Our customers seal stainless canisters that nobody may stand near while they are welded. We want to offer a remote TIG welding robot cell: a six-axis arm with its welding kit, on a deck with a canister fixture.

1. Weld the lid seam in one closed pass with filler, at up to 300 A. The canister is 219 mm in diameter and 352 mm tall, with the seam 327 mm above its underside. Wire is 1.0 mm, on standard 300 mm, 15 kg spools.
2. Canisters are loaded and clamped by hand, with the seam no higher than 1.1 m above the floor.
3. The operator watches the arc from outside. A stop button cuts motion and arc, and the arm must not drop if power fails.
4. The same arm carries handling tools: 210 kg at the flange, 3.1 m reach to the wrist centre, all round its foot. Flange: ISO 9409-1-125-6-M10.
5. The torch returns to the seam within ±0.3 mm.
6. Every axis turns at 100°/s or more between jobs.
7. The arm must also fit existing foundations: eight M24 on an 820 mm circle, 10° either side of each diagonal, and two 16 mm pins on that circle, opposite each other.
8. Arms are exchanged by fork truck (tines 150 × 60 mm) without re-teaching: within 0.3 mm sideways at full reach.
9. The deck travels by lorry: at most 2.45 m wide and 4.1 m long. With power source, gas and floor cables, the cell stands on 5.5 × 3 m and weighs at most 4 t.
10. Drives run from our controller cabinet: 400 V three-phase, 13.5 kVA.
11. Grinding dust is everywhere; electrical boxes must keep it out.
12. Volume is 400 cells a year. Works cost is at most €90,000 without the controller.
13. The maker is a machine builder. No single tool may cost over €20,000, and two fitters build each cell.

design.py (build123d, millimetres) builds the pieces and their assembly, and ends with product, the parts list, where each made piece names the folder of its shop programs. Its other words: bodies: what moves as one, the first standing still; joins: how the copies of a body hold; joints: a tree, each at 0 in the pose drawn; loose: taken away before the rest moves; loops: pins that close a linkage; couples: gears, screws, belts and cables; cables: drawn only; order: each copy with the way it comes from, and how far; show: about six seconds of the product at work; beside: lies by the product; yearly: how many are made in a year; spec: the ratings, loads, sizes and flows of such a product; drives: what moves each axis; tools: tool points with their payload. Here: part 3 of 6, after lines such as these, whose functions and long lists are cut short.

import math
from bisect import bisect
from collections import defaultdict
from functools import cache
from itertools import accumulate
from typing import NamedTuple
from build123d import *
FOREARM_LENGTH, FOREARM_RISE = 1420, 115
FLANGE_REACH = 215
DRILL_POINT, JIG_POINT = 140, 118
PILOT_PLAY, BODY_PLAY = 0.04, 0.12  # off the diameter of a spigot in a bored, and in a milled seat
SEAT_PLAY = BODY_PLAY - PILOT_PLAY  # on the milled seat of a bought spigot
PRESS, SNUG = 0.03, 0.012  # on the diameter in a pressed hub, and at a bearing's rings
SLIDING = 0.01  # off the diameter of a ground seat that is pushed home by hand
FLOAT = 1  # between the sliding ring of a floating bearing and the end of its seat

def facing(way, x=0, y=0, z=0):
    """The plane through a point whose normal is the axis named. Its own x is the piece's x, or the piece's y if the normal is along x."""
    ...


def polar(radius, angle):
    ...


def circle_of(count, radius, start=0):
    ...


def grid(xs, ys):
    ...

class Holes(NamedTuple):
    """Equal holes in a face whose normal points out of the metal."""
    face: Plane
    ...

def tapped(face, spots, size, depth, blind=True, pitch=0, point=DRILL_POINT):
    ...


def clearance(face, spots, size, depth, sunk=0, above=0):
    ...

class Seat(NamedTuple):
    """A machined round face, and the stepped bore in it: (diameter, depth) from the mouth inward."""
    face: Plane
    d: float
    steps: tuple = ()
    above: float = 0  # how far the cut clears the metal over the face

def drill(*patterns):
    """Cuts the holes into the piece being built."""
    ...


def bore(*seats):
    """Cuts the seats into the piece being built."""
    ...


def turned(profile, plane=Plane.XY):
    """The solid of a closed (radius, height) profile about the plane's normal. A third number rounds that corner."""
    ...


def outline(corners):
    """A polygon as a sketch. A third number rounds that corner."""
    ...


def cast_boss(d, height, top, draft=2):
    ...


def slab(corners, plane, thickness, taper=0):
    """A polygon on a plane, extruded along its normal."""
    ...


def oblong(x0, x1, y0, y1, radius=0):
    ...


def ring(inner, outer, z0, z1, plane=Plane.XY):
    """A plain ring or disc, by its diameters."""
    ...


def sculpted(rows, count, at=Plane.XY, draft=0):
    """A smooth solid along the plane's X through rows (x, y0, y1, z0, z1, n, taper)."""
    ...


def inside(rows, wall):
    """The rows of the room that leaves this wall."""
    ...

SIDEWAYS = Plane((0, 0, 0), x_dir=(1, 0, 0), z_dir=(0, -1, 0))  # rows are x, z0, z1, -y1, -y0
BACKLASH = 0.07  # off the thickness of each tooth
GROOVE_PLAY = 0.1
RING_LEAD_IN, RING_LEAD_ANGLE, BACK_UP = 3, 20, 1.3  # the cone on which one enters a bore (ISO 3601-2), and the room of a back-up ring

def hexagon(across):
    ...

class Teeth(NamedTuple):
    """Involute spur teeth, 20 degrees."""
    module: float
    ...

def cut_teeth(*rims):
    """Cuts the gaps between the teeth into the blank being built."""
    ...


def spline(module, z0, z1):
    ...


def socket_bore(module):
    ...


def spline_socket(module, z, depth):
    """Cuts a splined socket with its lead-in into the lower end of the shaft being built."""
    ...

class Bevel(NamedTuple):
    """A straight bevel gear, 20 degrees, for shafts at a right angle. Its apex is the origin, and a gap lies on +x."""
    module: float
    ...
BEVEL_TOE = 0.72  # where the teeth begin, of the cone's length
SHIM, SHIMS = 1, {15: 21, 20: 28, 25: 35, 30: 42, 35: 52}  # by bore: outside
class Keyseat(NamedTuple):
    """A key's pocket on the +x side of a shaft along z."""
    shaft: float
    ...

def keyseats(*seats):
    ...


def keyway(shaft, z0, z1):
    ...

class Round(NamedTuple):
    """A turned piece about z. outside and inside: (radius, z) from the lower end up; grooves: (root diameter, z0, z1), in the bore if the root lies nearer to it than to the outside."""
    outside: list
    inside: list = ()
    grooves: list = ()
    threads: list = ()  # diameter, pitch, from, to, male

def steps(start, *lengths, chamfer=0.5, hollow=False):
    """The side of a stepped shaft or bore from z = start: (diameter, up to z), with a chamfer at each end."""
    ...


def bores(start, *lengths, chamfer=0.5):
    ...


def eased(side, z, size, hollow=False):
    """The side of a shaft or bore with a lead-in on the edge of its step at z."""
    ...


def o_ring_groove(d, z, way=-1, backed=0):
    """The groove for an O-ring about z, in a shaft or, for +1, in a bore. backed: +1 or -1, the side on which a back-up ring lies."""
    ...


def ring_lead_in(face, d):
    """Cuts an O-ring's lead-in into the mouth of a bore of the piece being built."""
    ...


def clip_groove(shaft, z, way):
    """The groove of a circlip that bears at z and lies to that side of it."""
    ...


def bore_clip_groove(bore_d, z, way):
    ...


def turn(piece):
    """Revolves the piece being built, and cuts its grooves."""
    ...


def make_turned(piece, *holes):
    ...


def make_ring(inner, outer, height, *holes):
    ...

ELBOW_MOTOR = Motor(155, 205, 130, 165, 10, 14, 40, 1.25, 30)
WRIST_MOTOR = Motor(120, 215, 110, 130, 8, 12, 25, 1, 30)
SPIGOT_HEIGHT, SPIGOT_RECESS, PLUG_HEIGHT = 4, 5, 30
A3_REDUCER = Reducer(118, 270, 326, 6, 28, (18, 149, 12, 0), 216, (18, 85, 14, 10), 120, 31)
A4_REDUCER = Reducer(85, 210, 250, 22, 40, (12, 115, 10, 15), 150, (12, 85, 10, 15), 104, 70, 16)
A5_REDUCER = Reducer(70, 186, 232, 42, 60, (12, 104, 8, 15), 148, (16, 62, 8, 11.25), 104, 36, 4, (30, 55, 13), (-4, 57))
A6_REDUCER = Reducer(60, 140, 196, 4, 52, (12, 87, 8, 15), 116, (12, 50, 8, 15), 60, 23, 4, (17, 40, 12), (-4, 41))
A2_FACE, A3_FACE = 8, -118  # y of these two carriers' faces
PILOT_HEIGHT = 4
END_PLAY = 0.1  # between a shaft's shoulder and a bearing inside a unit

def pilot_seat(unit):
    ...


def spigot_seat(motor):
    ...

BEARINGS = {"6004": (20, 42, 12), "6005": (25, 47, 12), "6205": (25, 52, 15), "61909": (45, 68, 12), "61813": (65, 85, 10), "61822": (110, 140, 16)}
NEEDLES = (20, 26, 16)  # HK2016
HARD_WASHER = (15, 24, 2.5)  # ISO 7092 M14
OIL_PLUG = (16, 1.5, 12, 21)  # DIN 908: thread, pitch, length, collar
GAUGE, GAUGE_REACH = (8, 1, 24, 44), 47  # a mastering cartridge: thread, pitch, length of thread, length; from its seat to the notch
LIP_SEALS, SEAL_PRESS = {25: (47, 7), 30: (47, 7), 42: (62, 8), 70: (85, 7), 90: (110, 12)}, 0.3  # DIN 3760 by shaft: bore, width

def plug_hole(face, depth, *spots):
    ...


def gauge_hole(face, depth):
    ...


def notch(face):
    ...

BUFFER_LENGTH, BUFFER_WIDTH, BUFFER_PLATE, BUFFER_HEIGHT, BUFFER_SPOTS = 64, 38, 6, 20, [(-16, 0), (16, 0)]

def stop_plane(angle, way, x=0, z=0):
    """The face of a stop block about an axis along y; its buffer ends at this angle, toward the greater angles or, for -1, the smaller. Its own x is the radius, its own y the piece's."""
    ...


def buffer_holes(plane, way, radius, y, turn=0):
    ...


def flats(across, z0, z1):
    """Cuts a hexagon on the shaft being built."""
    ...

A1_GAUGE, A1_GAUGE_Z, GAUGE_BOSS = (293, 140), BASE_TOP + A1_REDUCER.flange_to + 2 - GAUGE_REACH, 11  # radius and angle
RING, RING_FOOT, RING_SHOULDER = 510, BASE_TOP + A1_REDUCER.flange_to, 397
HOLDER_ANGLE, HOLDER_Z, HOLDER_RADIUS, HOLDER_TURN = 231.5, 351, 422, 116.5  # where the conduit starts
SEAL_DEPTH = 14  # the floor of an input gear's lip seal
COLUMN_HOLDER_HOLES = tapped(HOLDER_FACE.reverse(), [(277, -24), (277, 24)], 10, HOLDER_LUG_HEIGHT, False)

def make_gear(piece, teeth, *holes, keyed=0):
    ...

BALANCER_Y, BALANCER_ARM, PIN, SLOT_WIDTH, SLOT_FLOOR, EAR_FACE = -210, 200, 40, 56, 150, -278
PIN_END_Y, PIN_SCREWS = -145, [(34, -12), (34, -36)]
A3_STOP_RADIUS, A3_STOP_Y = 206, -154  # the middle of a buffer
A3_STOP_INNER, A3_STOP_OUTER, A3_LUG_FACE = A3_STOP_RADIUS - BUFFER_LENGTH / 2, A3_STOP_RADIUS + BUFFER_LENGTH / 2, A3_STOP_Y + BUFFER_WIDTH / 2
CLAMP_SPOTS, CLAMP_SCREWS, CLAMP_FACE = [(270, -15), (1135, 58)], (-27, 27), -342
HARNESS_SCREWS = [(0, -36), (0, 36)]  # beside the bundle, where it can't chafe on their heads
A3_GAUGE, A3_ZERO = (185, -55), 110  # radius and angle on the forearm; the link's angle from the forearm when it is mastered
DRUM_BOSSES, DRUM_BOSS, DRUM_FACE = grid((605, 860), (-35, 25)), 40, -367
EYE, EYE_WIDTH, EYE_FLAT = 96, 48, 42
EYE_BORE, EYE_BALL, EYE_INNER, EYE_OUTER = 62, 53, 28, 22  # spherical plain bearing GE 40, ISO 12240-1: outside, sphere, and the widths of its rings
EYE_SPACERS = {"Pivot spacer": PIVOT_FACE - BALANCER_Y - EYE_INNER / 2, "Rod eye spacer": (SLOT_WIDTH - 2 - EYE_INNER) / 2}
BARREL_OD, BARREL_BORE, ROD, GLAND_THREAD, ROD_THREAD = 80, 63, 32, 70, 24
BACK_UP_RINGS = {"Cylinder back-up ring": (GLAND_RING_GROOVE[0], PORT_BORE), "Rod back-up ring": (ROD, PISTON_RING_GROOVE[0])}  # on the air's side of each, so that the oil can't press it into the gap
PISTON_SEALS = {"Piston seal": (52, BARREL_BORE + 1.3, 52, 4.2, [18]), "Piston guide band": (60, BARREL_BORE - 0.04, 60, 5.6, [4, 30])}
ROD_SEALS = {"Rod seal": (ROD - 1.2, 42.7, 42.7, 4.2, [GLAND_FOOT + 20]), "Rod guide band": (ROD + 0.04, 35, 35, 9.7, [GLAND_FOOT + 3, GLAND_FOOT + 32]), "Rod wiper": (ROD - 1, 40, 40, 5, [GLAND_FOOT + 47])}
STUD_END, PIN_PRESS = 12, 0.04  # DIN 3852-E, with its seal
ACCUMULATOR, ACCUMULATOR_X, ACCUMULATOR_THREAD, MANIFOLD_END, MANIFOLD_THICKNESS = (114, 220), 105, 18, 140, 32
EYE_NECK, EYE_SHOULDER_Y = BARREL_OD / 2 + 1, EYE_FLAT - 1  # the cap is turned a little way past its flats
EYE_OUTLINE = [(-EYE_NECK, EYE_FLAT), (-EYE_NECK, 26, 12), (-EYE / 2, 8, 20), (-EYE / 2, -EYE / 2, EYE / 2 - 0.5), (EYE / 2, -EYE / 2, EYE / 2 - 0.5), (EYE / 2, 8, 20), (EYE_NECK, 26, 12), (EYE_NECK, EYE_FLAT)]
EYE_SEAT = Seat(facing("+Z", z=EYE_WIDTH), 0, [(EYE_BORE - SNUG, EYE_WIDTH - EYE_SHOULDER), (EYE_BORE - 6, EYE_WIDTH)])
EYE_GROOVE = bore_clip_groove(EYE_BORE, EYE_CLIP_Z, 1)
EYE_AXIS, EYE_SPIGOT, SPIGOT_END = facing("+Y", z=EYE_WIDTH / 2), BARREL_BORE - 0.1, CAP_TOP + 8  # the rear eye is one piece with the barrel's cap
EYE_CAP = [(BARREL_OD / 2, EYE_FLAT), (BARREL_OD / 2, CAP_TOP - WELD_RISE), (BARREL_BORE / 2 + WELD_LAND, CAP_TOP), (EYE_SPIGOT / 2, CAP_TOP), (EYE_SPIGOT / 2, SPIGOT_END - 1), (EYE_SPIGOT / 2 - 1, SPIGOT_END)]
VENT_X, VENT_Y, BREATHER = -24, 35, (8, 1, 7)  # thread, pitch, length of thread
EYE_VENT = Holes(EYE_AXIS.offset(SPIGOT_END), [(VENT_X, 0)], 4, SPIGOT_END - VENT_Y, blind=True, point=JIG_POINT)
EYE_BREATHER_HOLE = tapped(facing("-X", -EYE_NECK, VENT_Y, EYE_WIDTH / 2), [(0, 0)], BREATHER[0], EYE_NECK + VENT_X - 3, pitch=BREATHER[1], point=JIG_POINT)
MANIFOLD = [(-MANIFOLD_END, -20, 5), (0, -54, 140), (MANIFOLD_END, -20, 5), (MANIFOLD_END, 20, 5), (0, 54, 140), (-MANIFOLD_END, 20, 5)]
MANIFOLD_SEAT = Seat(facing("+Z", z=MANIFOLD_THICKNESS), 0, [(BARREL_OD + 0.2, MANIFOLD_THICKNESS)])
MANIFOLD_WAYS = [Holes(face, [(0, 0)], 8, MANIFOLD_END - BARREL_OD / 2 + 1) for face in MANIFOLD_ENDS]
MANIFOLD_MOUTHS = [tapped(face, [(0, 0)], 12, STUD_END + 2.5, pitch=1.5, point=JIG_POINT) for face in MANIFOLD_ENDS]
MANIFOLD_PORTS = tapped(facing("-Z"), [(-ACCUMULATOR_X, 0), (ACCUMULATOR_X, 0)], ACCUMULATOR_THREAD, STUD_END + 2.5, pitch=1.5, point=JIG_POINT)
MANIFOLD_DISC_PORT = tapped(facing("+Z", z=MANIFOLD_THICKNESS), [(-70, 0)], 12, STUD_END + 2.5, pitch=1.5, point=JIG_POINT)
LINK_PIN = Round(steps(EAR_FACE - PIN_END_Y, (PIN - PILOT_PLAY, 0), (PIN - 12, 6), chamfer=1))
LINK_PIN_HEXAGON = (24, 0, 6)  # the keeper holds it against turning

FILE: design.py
KEEPER = [(-26, -26, 22), (12, -50, 6), (45, -50, 6), (45, 4, 6), (10, 28, 16), (-26, 26, 22)]
KEEPER_HOLES = clearance(facing("+Z", z=6), PIN_SCREWS, 8, 6)


def make_eye(corners, *holes):
    with BuildPart() as eye:
        add(slab(corners, Plane.XY, EYE_WIDTH))
        bore(EYE_SEAT)
        add(ring(0, *EYE_GROOVE), mode=Mode.SUBTRACT)
        drill(*holes)
    return eye.part


def make_balancer_eye():
    with BuildPart() as eye:
        add(make_eye(EYE_OUTLINE))
        add(ring(BARREL_OD, 2 * EYE, EYE_SHOULDER_Y, EYE_FLAT, EYE_AXIS), mode=Mode.SUBTRACT)
        add(turned([(0, EYE_FLAT), *EYE_CAP, (0, SPIGOT_END)], EYE_AXIS))
        drill(EYE_VENT, EYE_BREATHER_HOLE)
    return eye.part


def make_breather():
    """Its bore ends in a filter of sintered bronze."""
    thread, _, length = BREATHER
    with BuildPart() as breather:
        turn(Round(steps(-length, (thread, 0), (9, 8)), bores(-length, (4, 8))))
        add(slab(hexagon(11), Plane.XY, 4) - ring(0, 4, 0, 4))
    return breather.part


def make_eye_bearing_ring(outer):
    """About its middle."""
    width = EYE_OUTER if outer else EYE_INNER
    with BuildPart() as half:
        add(ring(PIN, EYE_BORE, -width / 2, width / 2))
        Sphere(EYE_BALL / 2 + 0.02 * outer, mode=Mode.SUBTRACT if outer else Mode.INTERSECT)
    return half.part


def eye_spacer(name):
    return Round(steps(0, (PIN + 6, EYE_SPACERS[name])), bores(0, (PIN + 0.1, EYE_SPACERS[name])))


def make_slide_ring(name):
    inner, outer, _, width, _ = {**PISTON_SEALS, **ROD_SEALS}[name]
    return make_ring(inner, outer, width - 2 * GROOVE_PLAY)


def make_back_up_ring(name):
    """Its scarf cut is left out."""
    return make_ring(*BACK_UP_RINGS[name], BACK_UP - GROOVE_PLAY)


def make_link_pin():
    with BuildPart() as pin:
        turn(LINK_PIN)
        flats(*LINK_PIN_HEXAGON)
    return pin.part


def make_pin_keeper():
    with BuildPart() as keeper:
        with BuildSketch():
            add(outline(KEEPER))
            add(outline(hexagon(LINK_PIN_HEXAGON[0] + 0.4)), mode=Mode.SUBTRACT)
        extrude(amount=KEEPER_HOLES.depth)
        drill(KEEPER_HOLES)
    return keeper.part


def make_manifold():
    with BuildPart() as manifold:
        add(slab(MANIFOLD, Plane.XY, MANIFOLD_THICKNESS))
        bore(MANIFOLD_SEAT)
        drill(*MANIFOLD_WAYS, *MANIFOLD_MOUTHS, MANIFOLD_PORTS, MANIFOLD_DISC_PORT)
    return manifold.part


def make_accumulator():
    r, length = ACCUMULATOR[0] / 2, ACCUMULATOR[1]
    with BuildPart() as vessel:
        add(turned([(0, -STUD_END), (ACCUMULATOR_THREAD / 2, -STUD_END), (ACCUMULATOR_THREAD / 2, 0), (16, 0), (16, 18), (r, 18, 34), (r, length, 34), (14, length), (14, length + 14), (0, length + 14)]))
        add(turned([(0, -STUD_END), (4, -STUD_END), (4, 24), (r - 6, 24, 28), (r - 6, length - 6, 28), (0, length - 6)]), mode=Mode.SUBTRACT)
    return vessel.part


def make_gauge():
    return make_turned(Round(steps(-STUD_END, (12, 0), (18, 22), (54, 46), chamfer=1)))


def make_bursting_disc():
    """Its cap turns the jet aside, along the manifold."""
    with BuildPart() as plug:
        turn(Round(steps(-STUD_END, (12, 0), (19, 20), chamfer=1), bores(-STUD_END, (5, 8), (0, 20))))
        add(ring(0, 6, -10, 10, facing("+X", z=13)), mode=Mode.SUBTRACT)
    return plug.part


def make_fill_valve():
    return make_turned(Round(steps(-STUD_END, (12, 0), (20, 8), (16, 24), chamfer=1)))


# ---------------------------------------------------------------- forearm: A3 is its origin, the wrist lies along x
HOUSING_BACK, ARM_BACK, ARM_WALL, ARM_TUBE = -625, -250, 11, 250  # the first from the wrist centre
ARM_END = FOREARM_LENGTH + HOUSING_BACK
ARM_ROWS = [(ARM_BACK, -35, 243, -140, 140, 4, 0), (-226, -42, 243, -133, 133, 3.9, 0), (-165, -68, 245, -112, 112, 3.6, 0), (-80, -122, 246, -106, 106, 3.4, 0), (20, -144, 246, -106, 106, 3.3, 0),
            (130, -120, 244, -108, 108, 3, 0), (240, -58, 242, -113, 113, 2.6, 0), (340, -16, 241, -119, 119, 2.2, 0), (480, -10, 240, -124, 124, 2, 0), (ARM_END - 45, -10, 240, -125, 125, 2, 0), (ARM_END, -10, 240, -125, 125, 2, 0)]
A3_WALL, SIDE_FACE, SIDE_OPENING, SIDE_BOSS = A3_FACE + 28, 110, 200, 258
ELBOW_SIDE = [(0, A3_FACE), (A3_REDUCER.carrier / 2 + 8, A3_FACE), (A3_REDUCER.carrier / 2 + 12, A3_FACE + 4), (160, A3_FACE + 4, 6), (160, -80, 80), (136, 50, 120), (SIDE_BOSS / 2, SIDE_FACE), (0, SIDE_FACE)]
WRIST_WHEEL, WRIST_PINION = Teeth(2, 60, 0, 16), Teeth(2, 20, -1, 17)
DRIVE_ANGLES = {"A4": 145, "A5": 35, "A6": -90}
DRIVE_SPOTS = {axis: polar(WRIST_WHEEL.radius + WRIST_PINION.radius, angle) for axis, angle in DRIVE_ANGLES.items()}
TOP_PAD_Z, BOTTOM_PAD_Z = 247, -20
TOP_PAD_WALL, BOTTOM_PAD_WALL = 19, 14  # the pads are cored out from within to what their threads need, so that the thin wall can feed them
A3_STOP_ANGLE, A3_STOP_SPREAD, STOP_PAD = 21, 17, 36  # one block carries both buffers, on a thick pad in the wall
A3_STOPS = [(stop_plane(A3_STOP_ANGLE + way * A3_STOP_SPREAD, way), way) for way in (-1, 1)]
A3_STOP_BLOCK = [(*tuple(plane.from_local_coords((radius, 0)))[::2], 2) for plane, way in A3_STOPS for radius in (A3_STOP_INNER, A3_STOP_OUTER)[::-way]]
STOP_PAD_FACE = Plane(facing("-Y", 0, A3_FACE + 2).location * Rot(0, 0, A3_STOP_ANGLE))
TOP_PAD_X, TOP_PAD_WIDTH, BOTTOM_PAD_X, BOTTOM_PAD_WIDTH = (665, 750), 80, (610, 740), 48
HARNESS_PAD = Plane((130, 0, 250), x_dir=(0, 1, 0), z_dir=(0, 0, 1))
ARM_A3_SEAT = Seat(facing("-Y", 0, A3_FACE), A3_REDUCER.carrier + 16, [pilot_seat(A3_REDUCER), (LIP_SEALS[30][0], SEAL_DEPTH), (40, 30)])
ARM_SIDE_SEAT = Seat(facing("+Y", 0, SIDE_FACE), SIDE_BOSS, [(SIDE_OPENING, 26)])
ARM_FRONT_SEAT = Seat(facing("+X", ARM_END, 0, FOREARM_RISE), ARM_TUBE, [(212, 7)])
ARM_MOTOR_SEATS = [Seat(facing("-X", ARM_BACK, y, FOREARM_RISE + z), 0, [spigot_seat(WRIST_MOTOR), (44, 26)]) for y, z in DRIVE_SPOTS.values()]
ARM_CARRIER_HOLES = clearance(facing("+Y", 0, A3_WALL), A3_REDUCER.carrier_spots, 14, A3_WALL - A3_FACE)._replace(sink=(HARD_WASHER[1] + 1, 2, 4))  # washers keep the heads out of the aluminium
ARM_SIDE_HOLES = tapped(ARM_SIDE_SEAT.face, circle_of(8, 114, 22.5), 8, 16, point=JIG_POINT)
ARM_FRONT_HOLES = tapped(ARM_FRONT_SEAT.face, A4_REDUCER.case_spots, 10, 26, point=JIG_POINT)
ARM_MOTOR_HOLES = [tapped(seat.face, WRIST_MOTOR.spots(), 8, 16, point=JIG_POINT) for seat in ARM_MOTOR_SEATS]
ARM_TOP_HOLES = tapped(facing("+Z", z=TOP_PAD_Z), grid((TOP_PAD_X[0] + 20, TOP_PAD_X[1] - 20), (-22, 22)), 10, 28, False)
ARM_BOTTOM_HOLES = tapped(facing("-Z", z=BOTTOM_PAD_Z), [(630, 8), (720, 8)], 6, 24, False)
ARM_BUFFER_HOLES = [buffer_holes(plane, way, A3_STOP_RADIUS, A3_STOP_Y) for plane, way in A3_STOPS]
ARM_HARNESS_HOLES = tapped(HARNESS_PAD, HARNESS_SCREWS, 8, 24, False)
A3_GAUGE_HOLE = gauge_hole(facing("+Y", polar(*A3_GAUGE)[0], A3_LUG_FACE + GAUGE_REACH, polar(*A3_GAUGE)[1]), GAUGE_BOSS)
FLANGE_THICKNESS = 12
MOTOR_FLANGE = Round(steps(-8, (SIDE_OPENING - BODY_PLAY, 0), (252, FLANGE_THICKNESS)), bores(-8, (50, FLANGE_THICKNESS - SPIGOT_RECESS), (ELBOW_MOTOR.spigot, FLANGE_THICKNESS)))
MOTOR_FLANGE_HOLES = [clearance(facing("+Z", z=FLANGE_THICKNESS), ARM_SIDE_HOLES.spots, 8, FLANGE_THICKNESS), tapped(facing("+Z", z=FLANGE_THICKNESS), ELBOW_MOTOR.spots(), 10, FLANGE_THICKNESS + 8, False)]


@cache
def forearm_skin():
    with BuildPart(mode=Mode.PRIVATE) as skin:
        add(sculpted(ARM_ROWS, 30, SIDEWAYS))
        add(turned(ELBOW_SIDE, facing("+Y")))
        add(slab([(130, -40), (A3_STOP_OUTER + 12, -64, 14), (A3_STOP_OUTER + 12, 64, 14), (130, 40)], STOP_PAD_FACE, -STOP_PAD))
        add(slab(A3_STOP_BLOCK, facing("-Y", 0, A3_FACE + 2), A3_FACE + 2 - A3_STOP_Y + BUFFER_WIDTH / 2))
        add(slab(oblong(150, A3_GAUGE[0] + 13, -12, 12, 8), Plane(facing("-Y", 0, A3_LUG_FACE + GAUGE_REACH).location * Rot(0, 0, A3_GAUGE[1])), GAUGE_BOSS))
        add(slab(oblong(-16, 16, -48, 48, 12), HARNESS_PAD, -14))
        add(slab(oblong(*TOP_PAD_X, -TOP_PAD_WIDTH / 2, TOP_PAD_WIDTH / 2, 12), facing("+Z", z=TOP_PAD_Z - 26), 26))
        add(slab(oblong(*BOTTOM_PAD_X, -BOTTOM_PAD_WIDTH / 2, BOTTOM_PAD_WIDTH / 2, 12), facing("-Z", z=BOTTOM_PAD_Z + 18), 18))
    return skin.part.solid()


@cache
def forearm_room():
    """The way of the three drive shafts, open at the front and at the A3 motor."""
    with BuildPart(mode=Mode.PRIVATE) as room:
        add(sculpted(inside(ARM_ROWS, ARM_WALL)[1:-1], 26, SIDEWAYS))
        add([ring(0, 290, -150, A3_WALL, facing("+Y")), ring(0, SIDE_BOSS + 4, SIDE_FACE - 24, 150, facing("+Y"))], mode=Mode.SUBTRACT)
        add(slab(oblong(110, A3_STOP_OUTER + 20, -72, 72, 25), STOP_PAD_FACE.offset(-STOP_PAD), STOP_PAD + 20), mode=Mode.SUBTRACT)
        add(turned([(0, A3_WALL), (SIDE_OPENING / 2 + 2, A3_WALL), (SIDE_OPENING / 2 + 2, -40), (SIDE_OPENING / 2 - 2, -30), (SIDE_OPENING / 2 - 2, SIDE_FACE + 40), (0, SIDE_FACE + 40)], facing("+Y")))
        add(ring(0, 198, -60, 60, ARM_FRONT_SEAT.face))
        for (x0, x1), width, floor in ((TOP_PAD_X, TOP_PAD_WIDTH, facing("-Z", z=TOP_PAD_Z - TOP_PAD_WALL)), (BOTTOM_PAD_X, BOTTOM_PAD_WIDTH, facing("+Z", z=BOTTOM_PAD_Z + BOTTOM_PAD_WALL))):
            add(slab(oblong(x0 + ARM_WALL, x1 - ARM_WALL, ARM_WALL - width / 2, width / 2 - ARM_WALL, 6), floor, 20))
    return room.part.solid()


def make_forearm():
    with BuildPart() as arm:
        add(forearm_skin())
        add(forearm_room(), mode=Mode.SUBTRACT)
        bore(ARM_A3_SEAT, ARM_SIDE_SEAT, ARM_FRONT_SEAT, *ARM_MOTOR_SEATS)
        drill(ARM_CARRIER_HOLES, ARM_SIDE_HOLES, ARM_FRONT_HOLES, *ARM_MOTOR_HOLES, ARM_TOP_HOLES, ARM_BOTTOM_HOLES, *ARM_BUFFER_HOLES, ARM_HARNESS_HOLES, A3_GAUGE_HOLE)
    return arm.part


# ---------------------------------------------------------------- wrist drive: z runs along the forearm, from the wrist centre
A4_FACE = -385
HOUSING_FRONT, HOUSING_FLOOR = A4_FACE - A4_REDUCER.flange_to, -551
GEAR_Z = {"A4": -492, "A5": -518, "A6": -544}
GEAR_BORE = {"A4": 62, "A5": 40, "A6": 20}
# The centre shaft's 6004 is held both ways: its outer ring between a shoulder and a shimmed circlip, its inner ring by a screw in the shaft's end, which is reached through a capped hole
CENTRE_CLIP_Z, END_CAP, CAP_BOSS, CAP_BOSS_Z = HOUSING_FLOOR - 6, (35, 7), 56, HOUSING_FLOOR - 42
CENTRE_BEARING_Z = CENTRE_CLIP_Z - SHIM - BEARINGS["6004"][2]
CENTRE_GROOVE = bore_clip_groove(BEARINGS["6004"][1], CENTRE_CLIP_Z, 1)
HOUSING_CAP_SEAT = Seat(facing("-Z", z=CAP_BOSS_Z), 0, [(END_CAP[0], CENTRE_BEARING_Z - CAP_BOSS_Z)])
WRIST_HOUSING = Round(steps(HOUSING_BACK - 5, (ARM_FRONT_SEAT.steps[0][0] - BODY_PLAY, HOUSING_BACK), (ARM_TUBE, HOUSING_FRONT), chamfer=1),
                      bores(HOUSING_BACK - 5, (0, CENTRE_BEARING_Z), (BEARINGS["6004"][1] - SNUG, HOUSING_FLOOR), (A4_REDUCER.body, HOUSING_FRONT), chamfer=1))
PINION_BEARING_Z, PINION_SPACER_LENGTH = HOUSING_FLOOR - 3, 40  # each pinion runs in two bearings, so far apart
PINION_CLIP_Z = PINION_BEARING_Z - 2 * BEARINGS["6005"][2] - PINION_SPACER_LENGTH
PINION_SPACER = Round(steps(0, (30, PINION_SPACER_LENGTH)), bores(0, (25.1, PINION_SPACER_LENGTH)))
HOUSING_SEATS = [Seat(facing("-Z", x, y, HOUSING_BACK - 5), 0, [(BEARINGS["6005"][1] - SNUG, PINION_BEARING_Z - HOUSING_BACK + 5), (41, HOUSING_FLOOR - HOUSING_BACK + 5)]) for x, y in DRIVE_SPOTS.values()]
HOUSING_GROOVE = bore_clip_groove(BEARINGS["6005"][1], PINION_CLIP_Z, -1)
HOUSING_RECESS, PINION_BOSS, RECESS_DEPTH = 184, 70, 50  # cored out between the pinions' bosses
HOUSING_HOLES = clearance(facing("+Z", z=HOUSING_FRONT), A4_REDUCER.case_spots, 10, HOUSING_FRONT - HOUSING_BACK)
HOLDING_SPOTS = circle_of(3, A4_REDUCER.case_screws[1], 60)  # three screws keep the wrist one closed unit while it is off the forearm
HOLDING_SCREWS = clearance(facing("-Z", z=A4_REDUCER.flange_from), HOLDING_SPOTS, 8, A4_REDUCER.flange_to - A4_REDUCER.flange_from)
HOUSING_HOLDING_HOLES = tapped(facing("+Z", z=HOUSING_FRONT), HOLDING_SPOTS, 8, 20, point=JIG_POINT)
HOUSING_PLUG_HOLES = [plug_hole(facing("+X", ARM_TUBE / 2, 0, -510), 21), plug_hole(facing("-Y", 0, -ARM_TUBE / 2, -535), 21)]  # to fill and to drain
A4_GAUGE_Z, BRACKET_FLAT, BRACKET_FROM, BRACKET_FOOT, BRACKET_WIDTH = -373, ARM_TUBE / 2 - 2, -472, 11, 20
HOUSING_BRACKET_HOLES = tapped(facing("+X", BRACKET_FLAT), [(0, BRACKET_FROM + 8), (0, BRACKET_FROM + 26)], 6, 10.5, point=JIG_POINT)
PINION_TAIL, SOCKET_DEPTH = HOUSING_BACK - 12, WRIST_MOTOR.socket_depth
SHAFT_TUBE, SHAFT_WALL, STUB_COLLAR, STUB_PLUG = 30, 2, 10, 25
STUB_SPLINE = spline(WRIST_MOTOR.spline, STUB_COLLAR + 11, STUB_COLLAR + 28)  # hardened, and greased: both ends slide, and the shaft is drawn out through its motor's seat
SHAFT_BACK = ARM_BACK - FOREARM_LENGTH + SPIGOT_HEIGHT + 0.5
SHAFT_LENGTH = PINION_TAIL - 0.5 - SHAFT_BACK - 2 * STUB_COLLAR
SHAFT_STUB = Round(steps(-STUB_PLUG, (SHAFT_TUBE - 2 * SHAFT_WALL - 0.1, 0), (SHAFT_TUBE, STUB_COLLAR), (2 * STUB_SPLINE.tip, STUB_SPLINE.z1), chamfer=1.5), grooves=[(13.2, STUB_COLLAR, STUB_SPLINE.z0)])
CARTRIDGE_BACK, CARTRIDGE_FRONT, CARTRIDGE_SEAT, CARTRIDGE_LAND = A4_FACE + PILOT_HEIGHT + END_PLAY, -72, 86, 78  # it is pressed into the neck at both ends
CARTRIDGE_BORE = BEARINGS["61909"][1] + 2 * SLIDING  # H7: the outer rings slide in, so that the bearings keep their clearance when the cartridge is pressed home
CARTRIDGE = Round(eased(steps(CARTRIDGE_BACK, (94, CARTRIDGE_BACK + 6), (CARTRIDGE_SEAT + PRESS, CARTRIDGE_BACK + 30), (CARTRIDGE_LAND + PRESS, CARTRIDGE_FRONT), chamfer=1), CARTRIDGE_BACK + 30, 1),
                  bores(CARTRIDGE_BACK, (CARTRIDGE_BORE, CARTRIDGE_BACK + 12), (64, CARTRIDGE_FRONT - 12), (CARTRIDGE_BORE, CARTRIDGE_FRONT)))
HOLLOW_NOSE, MITRE_BACK, MITRE_BORE, NEEDLE_Z = -41, 38, 15, -60

MITRE, A5_BEVEL_PINION, A5_BEVEL_WHEEL = Bevel(2.5, 17, 17, MITRE_BORE, 30, MITRE_BACK), Bevel(3, 22, 33, 35, 52, -CARTRIDGE_FRONT), Bevel(3, 33, 22, 25, 60, 52)
HOLLOW_SHAFT = Round(steps(GEAR_Z["A5"] - 5, (GEAR_BORE["A5"] + PRESS, GEAR_Z["A5"] + 16), (45 + SNUG, CARTRIDGE_BACK + 12), (48, CARTRIDGE_FRONT - 12), (45 + SNUG, CARTRIDGE_FRONT), (35 + PRESS, HOLLOW_NOSE)),
                     bores(GEAR_Z["A5"] - 5, (24, NEEDLE_Z), (NEEDLES[1] - PRESS, HOLLOW_NOSE)), [clip_groove(40, GEAR_Z["A5"], -1), clip_groove(45, CARTRIDGE_BACK, -1)])
HOLLOW_KEYS = [Keyseat(GEAR_BORE["A5"], GEAR_Z["A5"] + 8), Keyseat(35, CARTRIDGE_FRONT + 10)]
CENTRE_TAIL, CENTRE_NOSE = CENTRE_BEARING_Z + 0.5, SHIM - MITRE_BACK  # the first mitre gear's shim lies at the rear, where it can be changed without pulling the gear
CENTRE_SHAFT = Round(steps(CENTRE_TAIL, (GEAR_BORE["A6"] - SLIDING, GEAR_Z["A6"] + 16), (22, NEEDLE_Z - 4), (NEEDLES[0], CENTRE_NOSE), (MITRE_BORE + PRESS, -19)))
CENTRE_END_HOLE = tapped(facing("-Z", z=CENTRE_TAIL), [(0, 0)], 8, 18, point=JIG_POINT)
THRUST_RING = Round(steps(CENTRE_CLIP_Z - SHIM, (26, GEAR_Z["A6"] - SHIM)), bores(CENTRE_CLIP_Z - SHIM, (GEAR_BORE["A6"] + 0.1, GEAR_Z["A6"] - SHIM)))  # it leads the mitre gear's thrust into the bearing
CENTRE_KEYS = [Keyseat(GEAR_BORE["A6"], GEAR_Z["A6"] + 8), Keyseat(MITRE_BORE, -MITRE_BACK + 9)]
A4_INPUT_RACE = (76, 7.95, 14.05)  # its bearing in the carrier
A4_INPUT = Round(steps(GEAR_Z["A4"] - 5, (GEAR_BORE["A4"] + PRESS, GEAR_Z["A4"] + 16), (A4_REDUCER.bore - 1, A4_FACE - 14), (A4_INPUT_RACE[0] - 0.06, A4_FACE - 8)), bores(GEAR_Z["A4"] - 5, (49, A4_FACE - 8)), [clip_groove(62, GEAR_Z["A4"], -1)])
A4_KEY = Keyseat(GEAR_BORE["A4"], GEAR_Z["A4"] + 8)


def wheel_blank(teeth, bore_d):
    return Round(steps(teeth.z0, (2 * teeth.tip, teeth.z1)), bores(teeth.z0, (bore_d, teeth.z1)))


def make_wheel(teeth, bore_d, *holes):
    return make_gear(wheel_blank(teeth, bore_d), teeth, *holes, keyed=bore_d)


def pinion_teeth(axis):
    return WRIST_PINION._replace(z0=GEAR_Z[axis] + WRIST_PINION.z0, z1=GEAR_Z[axis] + WRIST_PINION.z1)


def pinion_blank(axis):
    teeth = pinion_teeth(axis)
    return Round(steps(PINION_TAIL, (25 + SNUG, PINION_BEARING_Z), (30, teeth.z0), (2 * teeth.tip, teeth.z1)), grooves=[clip_groove(25, PINION_CLIP_Z, -1)])


PINION_PILOT = Holes(facing("-Z", z=PINION_TAIL), [(0, 0)], socket_bore(WRIST_MOTOR.spline), SOCKET_DEPTH + 4, blind=True, point=JIG_POINT)


def make_wrist_pinion(axis):
    with BuildPart() as pinion:
        add(make_gear(pinion_blank(axis), pinion_teeth(axis), PINION_PILOT))
        spline_socket(WRIST_MOTOR.spline, PINION_TAIL, SOCKET_DEPTH)
    return pinion.part


def make_shaft(piece, *seats, holes=()):
    with BuildPart() as shaft:
        turn(piece)
        keyseats(*seats)
        if holes:
            drill(*holes)
    return shaft.part


def make_end_cap():
    """Its open side, which faces the oil, is +z."""
    bore_d, width = END_CAP
    return make_turned(Round(steps(0, (bore_d + SEAL_PRESS, width)), bores(0, (0, 2), (bore_d - 4, width))))


def make_shaft_stub():
    with BuildPart() as stub:
        turn(SHAFT_STUB)
        cut_teeth(STUB_SPLINE)
    return stub.part


def housing_recess(above=0):
    with BuildPart(mode=Mode.PRIVATE) as recess:
        with BuildSketch(Plane.XY.offset(HOUSING_BACK - 5 - above)) as mouth:
            Circle(HOUSING_RECESS / 2)
            with Locations(*DRIVE_SPOTS.values()):
                Circle(PINION_BOSS / 2, mode=Mode.SUBTRACT)
            fillet(mouth.vertices().sort_by_distance((0, 0, 0))[-2 * len(DRIVE_SPOTS):], 8)
        extrude(amount=RECESS_DEPTH + above)
        fillet(recess.edges().group_by(Axis.Z)[-1], 4)
        add(cast_boss(CAP_BOSS, RECESS_DEPTH, HOUSING_CAP_SEAT.face), mode=Mode.SUBTRACT)
    return recess.part


def make_wrist_housing():
    with BuildPart() as housing:
        turn(WRIST_HOUSING)
        add(housing_recess(), mode=Mode.SUBTRACT)
        bore(*HOUSING_SEATS, HOUSING_CAP_SEAT)
        add(ring(0, *CENTRE_GROOVE), mode=Mode.SUBTRACT)
        add([ring(0, *HOUSING_GROOVE, facing("+Z", x, y)) for x, y in DRIVE_SPOTS.values()], mode=Mode.SUBTRACT)
        add(slab(oblong(-30, 30, BRACKET_FROM - 2, HOUSING_FRONT), HOUSING_BRACKET_HOLES.face, 5), mode=Mode.SUBTRACT)
        drill(HOUSING_HOLES, HOUSING_HOLDING_HOLES, *HOUSING_PLUG_HOLES, HOUSING_BRACKET_HOLES)
    return housing.part


def bevel_gap(gear):
    """The room between two teeth, on the plane that touches the pitch cone's rim from behind: spherical involutes."""
    cone, length = math.atan2(gear.count, gear.mate), gear.module * math.hypot(gear.count, gear.mate) / 2
    base, axis = math.asin(math.sin(cone) * math.cos(math.radians(20))), Vector(math.sin(cone), 0, math.cos(cone))

    def roll(slant):
        arc = math.acos(min(math.cos(slant) / math.cos(base), 1))
        return arc / math.sin(base) - math.atan(math.tan(arc) / math.sin(base))

    def flank(height, side):
        slant = cone + math.atan(height * gear.module / length)
        half = (math.pi / 2 + BACKLASH / gear.module) / gear.count + roll(slant) - roll(cone)
        ray = Vector(math.sin(slant) * math.cos(half), side * math.sin(slant) * math.sin(half), math.cos(slant))
        return ray * (length / ray.dot(axis))

    low = max(math.tan(base - cone) * length / gear.module, -0.9)
    left, right = ([flank(height, side) for height in (-1.2, low, 0, 1.1)] for side in (-1, 1))
    return Wire([*[Edge.make_line(*pair) for pair in (left[:2], right[:2], (left[0], right[0]), (left[3], right[3]))], *[Edge.make_three_point_arc(*side[1:]) for side in (left, right)]])


def make_bevel(gear):
    heel = Vector(gear.count, gear.mate) * (gear.module / 2)
    outward = Vector(gear.mate, -gear.count).normalized() * gear.module
    tip, root = heel + outward, heel - outward * 1.6
    with BuildPart() as wheel:
        add(turned([(gear.bore / 2, BEVEL_TOE * root.Y), *[(p.X, p.Y) for p in (root * BEVEL_TOE, tip * BEVEL_TOE, tip, root)], (gear.hub / 2, root.Y), (gear.hub / 2, gear.back - SHIM), (gear.bore / 2, gear.back - SHIM)]))
        cutter = Solid.make_loft([scale(bevel_gap(gear), size, about=(0, 0, 0), mode=Mode.PRIVATE).wire() for size in (BEVEL_TOE - 0.04, 1.04)], ruled=True)
        add([cutter.rotate(Axis.Z, 360 * k / gear.count) for k in range(gear.count)], mode=Mode.SUBTRACT)
        keyway(gear.bore, 0, gear.back)
    return wheel.part


def bevel_mesh(place, gear, mate_place, mate):
    """The turn about its own axis that puts a bevel gear's tooth into a gap of its mate."""
    def pitches(own, other, count):
        toward = (own.inverse() * other * Pos(0, 0, 100)).position - (own.inverse() * other).position
        return math.atan2(toward.Y, toward.X) / math.tau * count
    return Rot(0, 0, (pitches(place, mate_place, gear.count) + pitches(mate_place, place, mate.count) - 0.5) % 1 * 360 / gear.count)


# ---------------------------------------------------------------- wrist neck and swing body: the wrist centre is their origin, A5 lies along y
A5_FACE, HEAD_FACE, HEAD_DIAMETER, NECK_FLANGE, NECK_FLANGE_TO = -62, 56, 144, 204, -362
NECK_SIDE = [(0, A4_FACE), (NECK_FLANGE / 2, A4_FACE), (NECK_FLANGE / 2, NECK_FLANGE_TO, 3), (72, NECK_FLANGE_TO, 3), (60, -322, 60), (52, -165, 400), (52, -20), (0, -20)]
NECK_BORE, HEAD_ROOM, HEAD_CORE, NECK_LAND = 82, 106, 78, (-100, -76, 73)
NECK_BACK_SEAT = Seat(facing("-X", A4_FACE), NECK_FLANGE, [pilot_seat(A4_REDUCER), (95, CARTRIDGE_BACK + 6 - A4_FACE), (CARTRIDGE_SEAT, PILOT_HEIGHT + 32)])
NECK_A5_SEAT = Seat(facing("-Y", 0, A5_FACE), HEAD_DIAMETER, [(A5_REDUCER.pilot + SEAT_PLAY, 10)])  # the carrier is laid on it with flange sealant
NECK_BEARING_SEAT = Seat(facing("+Y", 0, HEAD_FACE), HEAD_DIAMETER, [(BEARINGS["61813"][1] - SNUG, BEARINGS["61813"][2] + LIP_SEALS[70][1])])
NECK_FLANGE_HOLES = clearance(facing("+X", NECK_FLANGE_TO), A4_REDUCER.carrier_spots, 10, NECK_FLANGE_TO - A4_FACE)
NECK_A5_HOLES = tapped(NECK_A5_SEAT.face, A5_REDUCER.carrier_spots, 8, 16)
NECK_PLUG_HOLES = [plug_hole(facing(way, 0, 0, z), 21) for way, z in (("+Z", HEAD_DIAMETER / 2), ("-Z", -HEAD_DIAMETER / 2))]  # to fill and to drain
A5_GAUGE, A6_GAUGE_X, A4_GAUGE_SEAT = 88, FLANGE_REACH - 7, NECK_FLANGE / 2 + GAUGE_REACH  # A5 is mastered with the flange square to the forearm
NECK_NOTCHES = [notch(facing("+Y", A4_GAUGE_Z, NECK_FLANGE / 2)), notch(facing("+Y", -A5_GAUGE, 52))]
GAUGE_BRACKET = [(BRACKET_FROM, BRACKET_FLAT), (HOUSING_FRONT - 5, BRACKET_FLAT), (HOUSING_FRONT - 5, A4_GAUGE_SEAT - 20), (A4_GAUGE_Z + 10, A4_GAUGE_SEAT - 20, 3), (A4_GAUGE_Z + 10, A4_GAUGE_SEAT, 3),
                 (HOUSING_FRONT - 5, A4_GAUGE_SEAT, 3), (HOUSING_FRONT - 13, BRACKET_FLAT + BRACKET_FOOT), (BRACKET_FROM, BRACKET_FLAT + BRACKET_FOOT, 3)]  # along the forearm, and out from it
BRACKET_HOLES = clearance(facing("+Y", 0, BRACKET_FLAT + BRACKET_FOOT, BRACKET_WIDTH / 2), [(z, 0) for _, z in HOUSING_BRACKET_HOLES.spots], 6, BRACKET_FOOT)
A4_GAUGE_HOLE = gauge_hole(facing("+Y", A4_GAUGE_Z, A4_GAUGE_SEAT, BRACKET_WIDTH / 2), 20)
CHEEK_FACE, CHEEK_INSIDE, FAR_INSIDE, GEAR_FLOOR, CASE_RIM, CASE_RADIUS, GEAR_POCKET = A5_FACE - A5_REDUCER.flange_from, -66, 60, 107, 127, 72, 60
A6_FACE, A5_RANGE, NECK_ROOM = FLANGE_REACH - 15, 125, 54
NOSE_FACE, BRIDGE_X = A6_FACE - A6_REDUCER.flange_to, 76
CROSS_WHEEL = Teeth(2, 54, GEAR_FLOOR + 1, GEAR_FLOOR + 16)
CROSS_X = 2 * CROSS_WHEEL.radius
CROSS_WHEEL_HOLES = Holes(facing("+Z", z=CROSS_WHEEL.z1), circle_of(2, 32, 90), 12, CROSS_WHEEL.z1 - CROSS_WHEEL.z0)  # it slides on its key, and is lifted out by these
SWING_ROWS = [(-30, -96, 96, -100, 100, 4, 0), (40, -96, 96, -100, 100, 4, 0), (85, -90, 90, -99, 99, 3.4, 0), (122, -96, 96, -98, 98, 2.3, 0), (NOSE_FACE, -98, 98, -98, 98, 2, 0)]
SWING_CHEEK_SEAT = Seat(facing("-Y", 0, CHEEK_FACE), A5_REDUCER.flange, [(A5_REDUCER.body, CHEEK_INSIDE - CHEEK_FACE + 0.5)])
SWING_NOSE_SEAT = Seat(facing("+X", NOSE_FACE), A6_REDUCER.flange, [(A6_REDUCER.body, 9), (56, 44)])
SLEEVE_FLANGE, SLEEVE_PILOT, SLEEVE_FLANGE_THICKNESS, CROSS_BEARINGS = 102, 72, 9, (42, 86)
SLEEVE_FOOT, SLEEVE_SHOULDER, SLEEVE_RING_Z = HEAD_FACE - NECK_BEARING_SEAT.steps[0][1], HEAD_FACE - LIP_SEALS[70][1] + FLOAT, 90
CROSS_CLIP_Z = CROSS_BEARINGS[1] + BEARINGS["6205"][2]
CROSS_GROOVE = bore_clip_groove(BEARINGS["6205"][1], CROSS_CLIP_Z, 1)  # its circlip takes the mitre gear's thrust
SWING_SLEEVE_SEAT = Seat(facing("+Y", 0, GEAR_FLOOR), 0, [(SLEEVE_FLANGE + 1, SLEEVE_FLANGE_THICKNESS), (SLEEVE_PILOT, GEAR_FLOOR - FAR_INSIDE)])
SWING_CROSS_SEAT = Seat(facing("+Y", CROSS_X, GEAR_FLOOR), 0, [(BEARINGS["6205"][1] - SNUG, GEAR_FLOOR - CROSS_BEARINGS[0]), (48, GEAR_FLOOR - 6)])
SWING_CHEEK_HOLES = tapped(SWING_CHEEK_SEAT.face, A5_REDUCER.case_spots, 8, 18)
SWING_NOSE_HOLES = tapped(SWING_NOSE_SEAT.face, A6_REDUCER.case_spots, 8, 13)
SWING_SLEEVE_HOLES = tapped(facing("+Y", 0, GEAR_FLOOR - SLEEVE_FLANGE_THICKNESS), circle_of(6, 43.5), 5, 12)
COVER_SPOTS = [(x + u, v) for x, angles in ((0, (110, 180, 250)), (CROSS_X, (-70, 0, 70))) for u, v in (polar((CASE_RADIUS + GEAR_POCKET) / 2, a) for a in angles)]
SWING_COVER_HOLES = tapped(facing("+Y", 0, CASE_RIM), COVER_SPOTS, 5, 13)
PLUG_FACE = (OIL_PLUG[3] + 2, 0.8, 0)  # spot face under a plug's collar
SWING_PLUG_HOLE = plug_hole(facing("-Y", 0, CHEEK_FACE + 2), -CHEEK_FACE - 22, (130, 0))._replace(sink=PLUG_FACE)
SWING_SPARE_HOLE = tapped(facing("-Y", 0, -88), [(128, 40)], 8, 16, point=JIG_POINT)._replace(sink=(12, 0, 8))  # its drill starts on a spot face
SWING_GAUGE_HOLES = [gauge_hole(facing("+Y", 0, 52 + GAUGE_REACH, A5_GAUGE), 14), gauge_hole(facing("+Y", A6_GAUGE_X, CASE_RIM - 1), 23)]
SWING_TIE_HOLES = Holes(facing("-Y", 0, CHEEK_FACE), [polar(104, a) for a in (150, 180, 210)], 6, CHEEK_INSIDE - CHEEK_FACE)
BEARING_SLEEVE = Round(eased(steps(SLEEVE_FOOT, (65 - 2 * SLIDING, SLEEVE_SHOULDER), (70, FAR_INSIDE), (SLEEVE_PILOT - PILOT_PLAY, GEAR_FLOOR - SLEEVE_FLANGE_THICKNESS), (SLEEVE_FLANGE, GEAR_FLOOR)), SLEEVE_SHOULDER, 0.8),
                       bores(SLEEVE_FOOT, (48, CROSS_BEARINGS[0]), (BEARINGS["6205"][1] - SNUG, GEAR_FLOOR)), [o_ring_groove(SLEEVE_PILOT, SLEEVE_RING_Z), CROSS_GROOVE])  # g6: it floats in the 61813, since the A5 reducer locates the swing body
SLEEVE_HOLES = clearance(facing("+Z", z=GEAR_FLOOR), SWING_SLEEVE_HOLES.spots, 5, SLEEVE_FLANGE_THICKNESS, 5.5)
CROSS_SHAFT = Round(steps(19, (MITRE_BORE + PRESS, MITRE_BACK), (25 + SNUG, CROSS_BEARINGS[0] + 15), (31, CROSS_BEARINGS[1]), (25 + SNUG, CROSS_WHEEL.z0), (20 - 2 * SLIDING, CROSS_WHEEL.z1 + 4)), grooves=[clip_groove(20, CROSS_WHEEL.z1, 1)])
CROSS_KEYS = [Keyseat(MITRE_BORE, MITRE_BACK - 9), Keyseat(20, CROSS_WHEEL.z0 + 7.5)]
A5_INPUT = Round(steps(A5_FACE + 29, (A5_BEVEL_WHEEL.bore + PRESS, A5_FACE + A5_BEVEL_WHEEL.back), (A5_REDUCER.journal[0], A5_REDUCER.journals_at[0] + A5_REDUCER.journal[2] + END_PLAY),
                       (A5_REDUCER.bore - 1, A5_REDUCER.journals_at[1] - END_PLAY), (A5_REDUCER.journal[0], A5_REDUCER.length)))
A5_KEY = Keyseat(A5_BEVEL_WHEEL.bore, A5_FACE + A5_BEVEL_WHEEL.back - 10)
A6_REACH = A6_FACE - CROSS_X  # from the last mitre gears' apex to the carrier's face
A6_INPUT = Round(steps(19, (MITRE_BORE + PRESS, MITRE_BACK), (A6_REDUCER.journal[0], A6_REACH - A6_REDUCER.journals_at[1] + END_PLAY),
                       (A6_REDUCER.bore - 1, A6_REACH - A6_REDUCER.journals_at[0] - A6_REDUCER.journal[2] - END_PLAY), (A6_REDUCER.journal[0], A6_REACH + 3)))
A6_KEY = Keyseat(MITRE_BORE, MITRE_BACK - 9)
GASKET, GASKET_SQUEEZED, COVER_THICKNESS, COVER_EDGE = 1, 0.8, 9, 5
COVER_HOLES = clearance(facing("+Z", z=COVER_THICKNESS), COVER_SPOTS, 5, COVER_THICKNESS, 5.5)
DOME_HEIGHT, DOME_BORE = 40, A5_REDUCER.body
DOME_SIDE = [(0, 0), (A5_REDUCER.flange / 2, 0), (A5_REDUCER.flange / 2 - 1, 22, 17), (62, DOME_HEIGHT - 1, 160), (16, DOME_HEIGHT), (0, DOME_HEIGHT)]
DOME_ROOM = [(0, -10), (DOME_BORE / 2 - 2, -10), (DOME_BORE / 2 - 3.5, 20, 8), (55, DOME_HEIGHT - 9, 120), (0, DOME_HEIGHT - 9)]
DOME_SEAT = Seat(facing("-Z"), A5_REDUCER.flange, [(DOME_BORE, 12)])
DOME_HOLES = clearance(facing("+Z", z=8), circle_of(4, 104), 6, 8, above=30)
DOME_PLUG_HOLE = plug_hole(facing("+Z", z=DOME_HEIGHT), 9)._replace(sink=PLUG_FACE)
DOME_NOTCHES, DOME_NOTCH = DOME_HOLES.spots[1::2], 40  # two of the screws' recesses are drawn out by so much
A5_RIM_HOLES = [Holes(Plane((x, y, A5_REDUCER.flange_to - 9), z_dir=(x, y, 0)), [(0, 0)], 6, 2) for x, y in circle_of(36, A5_REDUCER.flange / 2, 5)]
A5_DOME_HOLES = tapped(facing("+Z", z=A5_REDUCER.flange_to), DOME_HOLES.spots, 6, 14, False)
TOOL_FLANGE = Round(steps(0, (160, 10), (140, FLANGE_REACH - A6_FACE)), bores(0, (80, 7), (0, 10), (A6_REDUCER.pilot, FLANGE_REACH - A6_FACE)))  # ISO 9409-1-125-6-M10
TOOL_CIRCLE, TOOL_PIN_ANGLE = 125, 30
TOOL_HOLES = tapped(facing("-Z"), circle_of(6, TOOL_CIRCLE / 2), 10, FLANGE_REACH - A6_FACE, False)
TOOL_PIN_HOLE = Holes(facing("-Z"), [polar(TOOL_CIRCLE / 2, TOOL_PIN_ANGLE)], 10, 10, reamed=True)
A6_NOTCH = notch(Plane((*polar(80, -30), FLANGE_REACH - A6_GAUGE_X), z_dir=(*polar(1, -30), 0)))
TOOL_CARRIER_HOLES = clearance(facing("-Z"), A6_REDUCER.carrier_spots, 8, FLANGE_REACH - A6_FACE, 8.5)


def obround(radius):
    """The outline of the gear case on the far cheek."""
    with BuildSketch(mode=Mode.PRIVATE) as shape:
        with Locations((CROSS_X / 2, 0)):
            SlotCenterToCenter(CROSS_X, 2 * radius)
    return shape.sketch


@cache
def neck_skin():
    with BuildPart(mode=Mode.PRIVATE) as skin:
        add(turned(NECK_SIDE, facing("+X")))
        add(ring(0, HEAD_DIAMETER, A5_FACE, HEAD_FACE, facing("+Y")))
        fillet([e for e in skin.edges() if e.geom_type not in (GeomType.CIRCLE, GeomType.LINE) and -80 < e.center().X < -40], 3)
    return skin.part.solid()


def neck_room():
    """The hollow as cast, with the land that is bored for the cartridge's front end."""
    start, end, land = NECK_LAND
    with BuildPart(mode=Mode.PRIVATE) as room:
        add(turned([(0, A4_FACE - 40), (NECK_BORE / 2, A4_FACE - 40), (NECK_BORE / 2, start - 10), (land / 2, start), (land / 2, end), (NECK_BORE / 2, end + 2), (NECK_BORE / 2, -30), (0, -30)], facing("+X")))
        add(turned([(0, A5_FACE - 40), (A5_REDUCER.pilot / 2 - 3, A5_FACE - 40), (A5_REDUCER.pilot / 2 - 3, A5_FACE + 7), (HEAD_ROOM / 2, A5_FACE + 7), (HEAD_ROOM / 2, 36, 8), (HEAD_CORE / 2, 36), (HEAD_CORE / 2, HEAD_FACE + 40), (0, HEAD_FACE + 40)], facing("+Y")))
    return room.part.solid()


def make_wrist_neck():
    with BuildPart() as neck:
        add(neck_skin())
        add([neck_room(), ring(0, CARTRIDGE_LAND, NECK_LAND[0] - 10, NECK_LAND[1] + 2, facing("+X"))], mode=Mode.SUBTRACT)
        bore(NECK_BACK_SEAT, NECK_A5_SEAT, NECK_BEARING_SEAT)
        drill(NECK_FLANGE_HOLES, NECK_A5_HOLES, *NECK_PLUG_HOLES, *NECK_NOTCHES)
    return neck.part


def fork_gap():
    """What the neck sweeps between the cheeks."""
    slope = math.radians(180 - A5_RANGE)
    half = lambda x: (x * math.sin(slope) - NECK_ROOM) / math.cos(slope)
    return slab([(BRIDGE_X, -half(BRIDGE_X), 10), (BRIDGE_X, half(BRIDGE_X), 10), (NOSE_FACE, half(NOSE_FACE)), (-130, half(NOSE_FACE)), (-130, -half(NOSE_FACE)), (NOSE_FACE, -half(NOSE_FACE))],
                facing("+Y", 0, CHEEK_INSIDE), FAR_INSIDE - CHEEK_INSIDE)


@cache
def swing_casting():
    """The swing body as cast, with the faces that are machined at their finished size."""
    with BuildPart(mode=Mode.PRIVATE) as body:
        add(sculpted(SWING_ROWS, 9, SIDEWAYS))
        add(slab([(-40, -110), (70, -110), (104, -CASE_RADIUS + 2), (104, CASE_RADIUS - 2), (70, 110), (-40, 110)], facing("+Y", 0, FAR_INSIDE - 1), 60), mode=Mode.SUBTRACT)
        add(turned([(0, 0), (A5_REDUCER.flange / 2, 0), (A5_REDUCER.flange / 2, CHEEK_FACE - CHEEK_INSIDE, 5), (0, CHEEK_FACE - CHEEK_INSIDE)], SWING_CHEEK_SEAT.face))
        with BuildSketch(facing("+Y", 0, FAR_INSIDE - 2)):
            add(obround(CASE_RADIUS))
        extrude(amount=CASE_RIM - FAR_INSIDE + 2)
        add(ring(0, A6_REDUCER.flange + 4, 0, 40, SWING_NOSE_SEAT.face), mode=Mode.SUBTRACT)
        add(ring(0, 30, -14, 0, facing("-Y", SWING_PLUG_HOLE.spots[0][0], CHEEK_FACE + 2)))
        add(fork_gap(), mode=Mode.SUBTRACT)
        for holes, lug in zip(SWING_GAUGE_HOLES, (oblong(-9, 9, -10, 22, 5), oblong(-38, 8, -9, 9, 5))):
            add(slab(lug, holes.face, -holes.depth))
        with BuildSketch(facing("+Y", 0, GEAR_FLOOR)):
            add(obround(GEAR_POCKET))
        extrude(amount=CASE_RIM - GEAR_FLOOR, mode=Mode.SUBTRACT)
    return body.part.solid()


def make_swing_body():
    with BuildPart() as body:
        add(swing_casting())
        bore(SWING_CHEEK_SEAT, SWING_NOSE_SEAT, SWING_SLEEVE_SEAT, SWING_CROSS_SEAT)
        ring_lead_in(SWING_SLEEVE_HOLES.face, SLEEVE_PILOT)
        add(ring(0, *CROSS_GROOVE, facing("+Y", CROSS_X)), mode=Mode.SUBTRACT)
        drill(SWING_CHEEK_HOLES, SWING_NOSE_HOLES, SWING_SLEEVE_HOLES, SWING_COVER_HOLES, SWING_PLUG_HOLE, SWING_TIE_HOLES, SWING_SPARE_HOLE, *SWING_GAUGE_HOLES)
    return body.part


def make_side_cover():
    with BuildPart() as cover:
        with BuildSketch():
            add(obround(CASE_RADIUS))
        extrude(amount=COVER_THICKNESS)
        fillet(cover.edges().group_by(Axis.Z)[-1], COVER_EDGE)
        drill(COVER_HOLES)
    return cover.part


def make_gasket():
    with BuildPart() as gasket:
        with BuildSketch():
            add(obround(CASE_RADIUS))
            add(obround(GEAR_POCKET), mode=Mode.SUBTRACT)
        extrude(amount=GASKET)
        drill(clearance(facing("+Z", z=GASKET), COVER_SPOTS, 5, GASKET))
    return gasket.part


def make_dome():
    with BuildPart() as dome:
        add(turned(DOME_SIDE))
        add(turned(DOME_ROOM), mode=Mode.SUBTRACT)
        bore(DOME_SEAT)
        with BuildSketch(DOME_HOLES.face):
            with Locations(*DOME_NOTCHES):
                SlotCenterToCenter(DOME_NOTCH, DOME_HOLES.sink[0])
        extrude(amount=DOME_HOLES.sink[2], mode=Mode.SUBTRACT)
        drill(DOME_HOLES, DOME_PLUG_HOLE)
    return dome.part


# ---------------------------------------------------------------- wire drum, on the link arm
BRACKET_THICKNESS, DRUM_AT = 8, (711, -204)
DRUM, DRUM_DEPTH, DRUM_WALL, DRUM_DRAFT, DRUM_EDGE, DRUM_PLAY = 356, 80, 3, 3, 14, 0.1
DRUM_GAP, LEVER_PLAY = 1.5, 0.5  # the lid seats on the hub, clear of the tub's rim however the two are trimmed
DRUM_RIDGES, RIDGE, OUTLET_ANGLE, LATCH_ANGLE = (48, 76, 100, 122, 144), (12, 2.5), 30, -60  # radii; width and height
DRUM_PLATE = [(578, 52, 12), (1040, 70, 12), (1040, -10, 12), (900, -150, 40), (800, -395, 12), (588, -412, 12)]
HUB_SPOTS, HUB_LENGTH = circle_of(3, 32), 2 * DRUM_DEPTH - 2 * DRUM_WALL + DRUM_GAP
DRUM_PLATE_HOLES = [clearance(facing("+Z", z=BRACKET_THICKNESS), DRUM_BOSSES, 12, BRACKET_THICKNESS),
                    clearance(facing("+Z", z=BRACKET_THICKNESS), [(DRUM_AT[0] + x, DRUM_AT[1] + y) for x, y in HUB_SPOTS], 8, BRACKET_THICKNESS)]
LATCH_SCREW_DEPTH, LATCH_THICKNESS, LATCH_HINGE = 34, 8, -5
LATCH_WALL = Plane((DRUM / 2 - LATCH_SCREW_DEPTH * math.tan(math.radians(DRUM_DRAFT)), 0, -LATCH_SCREW_DEPTH), x_dir=(0, 1, 0), z_dir=Vector(1, 0, 0).rotate(Axis.Y, DRUM_DRAFT))
LATCH_HOLES = [clearance(Plane(Rot(0, 0, angle) * LATCH_WALL.offset(LATCH_THICKNESS).location), [(0, 0)], 3, LATCH_THICKNESS + DRUM_WALL + 1, above=4) for angle in (-6, 6)]
TUB_HOLES = [clearance(facing("+Z", z=DRUM_DEPTH), HUB_SPOTS, 8, DRUM_WALL + 1),
             *[holes._replace(face=Plane(Rot(180, 0, 0) * Rot(0, 0, LATCH_ANGLE) * holes.face.location), sink=()) for holes in LATCH_HOLES],
             Holes(Plane((*polar(DRUM / 2, -OUTLET_ANGLE), 20), z_dir=(*polar(1, -OUTLET_ANGLE), 0)), [(0, 0)], 12, 8)]
LID_HOLES = [clearance(facing("+Z", z=DRUM_DEPTH), [(0, 0)], 8, DRUM_WALL + 1), Holes(facing("+Z", z=DRUM_DEPTH), circle_of(2, 32, -65), 7, DRUM_WALL + 1)]
HUB_HOLES = [tapped(facing("-Z"), [(x, -y) for x, y in HUB_SPOTS], 8, 12, False), tapped(facing("+Z", z=HUB_LENGTH), [(0, 0)], 8, 20, False)]
SPOOL, SPOOL_BORE, SPOOL_WIDTH, SPOOL_Z = 300, 52, 100, 26  # basket spool BS 300
CLAMP_BORE, CLAMP_RING, CLAMP_RISE = 66, 86, 53
HARNESS_BORE, HARNESS_RING, HARNESS_RISE = 44, 54, 34
HOLDER_PLATE, HOLDER_THICKNESS = oblong(RING / 2 + 4, HOLDER_RADIUS + 42, -46, 46, 12), 8
HOLDER_HOLES = [clearance(facing("-Z"), COLUMN_HOLDER_HOLES.spots, 10, HOLDER_THICKNESS),
                tapped(facing("+Z", HOLDER_RADIUS, 0, HOLDER_THICKNESS), [polar(x, HOLDER_TURN) for x in CLAMP_SCREWS], 8, HOLDER_THICKNESS, False)]
CLAMP_HOLES = clearance(facing("+Z", z=8), [(x, 0) for x in CLAMP_SCREWS], 8, 8)
CLAMP_FEET = {"Hose clamp": (oblong(-38, 38, -15, 15, 6), CLAMP_HOLES), "Harness clamp": (oblong(-16, 16, -46, 46, 6), CLAMP_HOLES._replace(spots=HARNESS_SCREWS))}


def drum_side(ridges, inset):
    """The section of half the drum, open at z = 0."""
    radius, top = DRUM / 2 - inset, DRUM_DEPTH - inset
    face = [point for r in ridges[::-1] for point in ((r + RIDGE[0] / 2, top, 6), (r, top + RIDGE[1], 6), (r - RIDGE[0] / 2, top, 6))]
    return [(0, 0), (radius, 0), (radius - top * math.tan(math.radians(DRUM_DRAFT)), top, DRUM_EDGE - inset), *face, (0, top)]


def make_drum_half(ridges, holes):
    with BuildPart() as half:
        add(turned(drum_side(ridges, 0)))
        add(turned(drum_side(ridges, DRUM_WALL)), mode=Mode.SUBTRACT)
        drill(*holes)
    return half.part


def make_latch_base():
    with BuildPart() as base:
        add(slab(oblong(DRUM / 2 - 8, DRUM / 2 + 7, -32, 32), Plane.XY.offset(-45), 45 + LATCH_HINGE))
        add(ring(0, 16, -32, 32, facing("+Y", DRUM / 2 + 9, 0, -14)))
        add(turned(drum_side((), -DRUM_PLAY)).rotate(Axis.X, 180), mode=Mode.SUBTRACT)
        drill(*LATCH_HOLES)
    return base.part
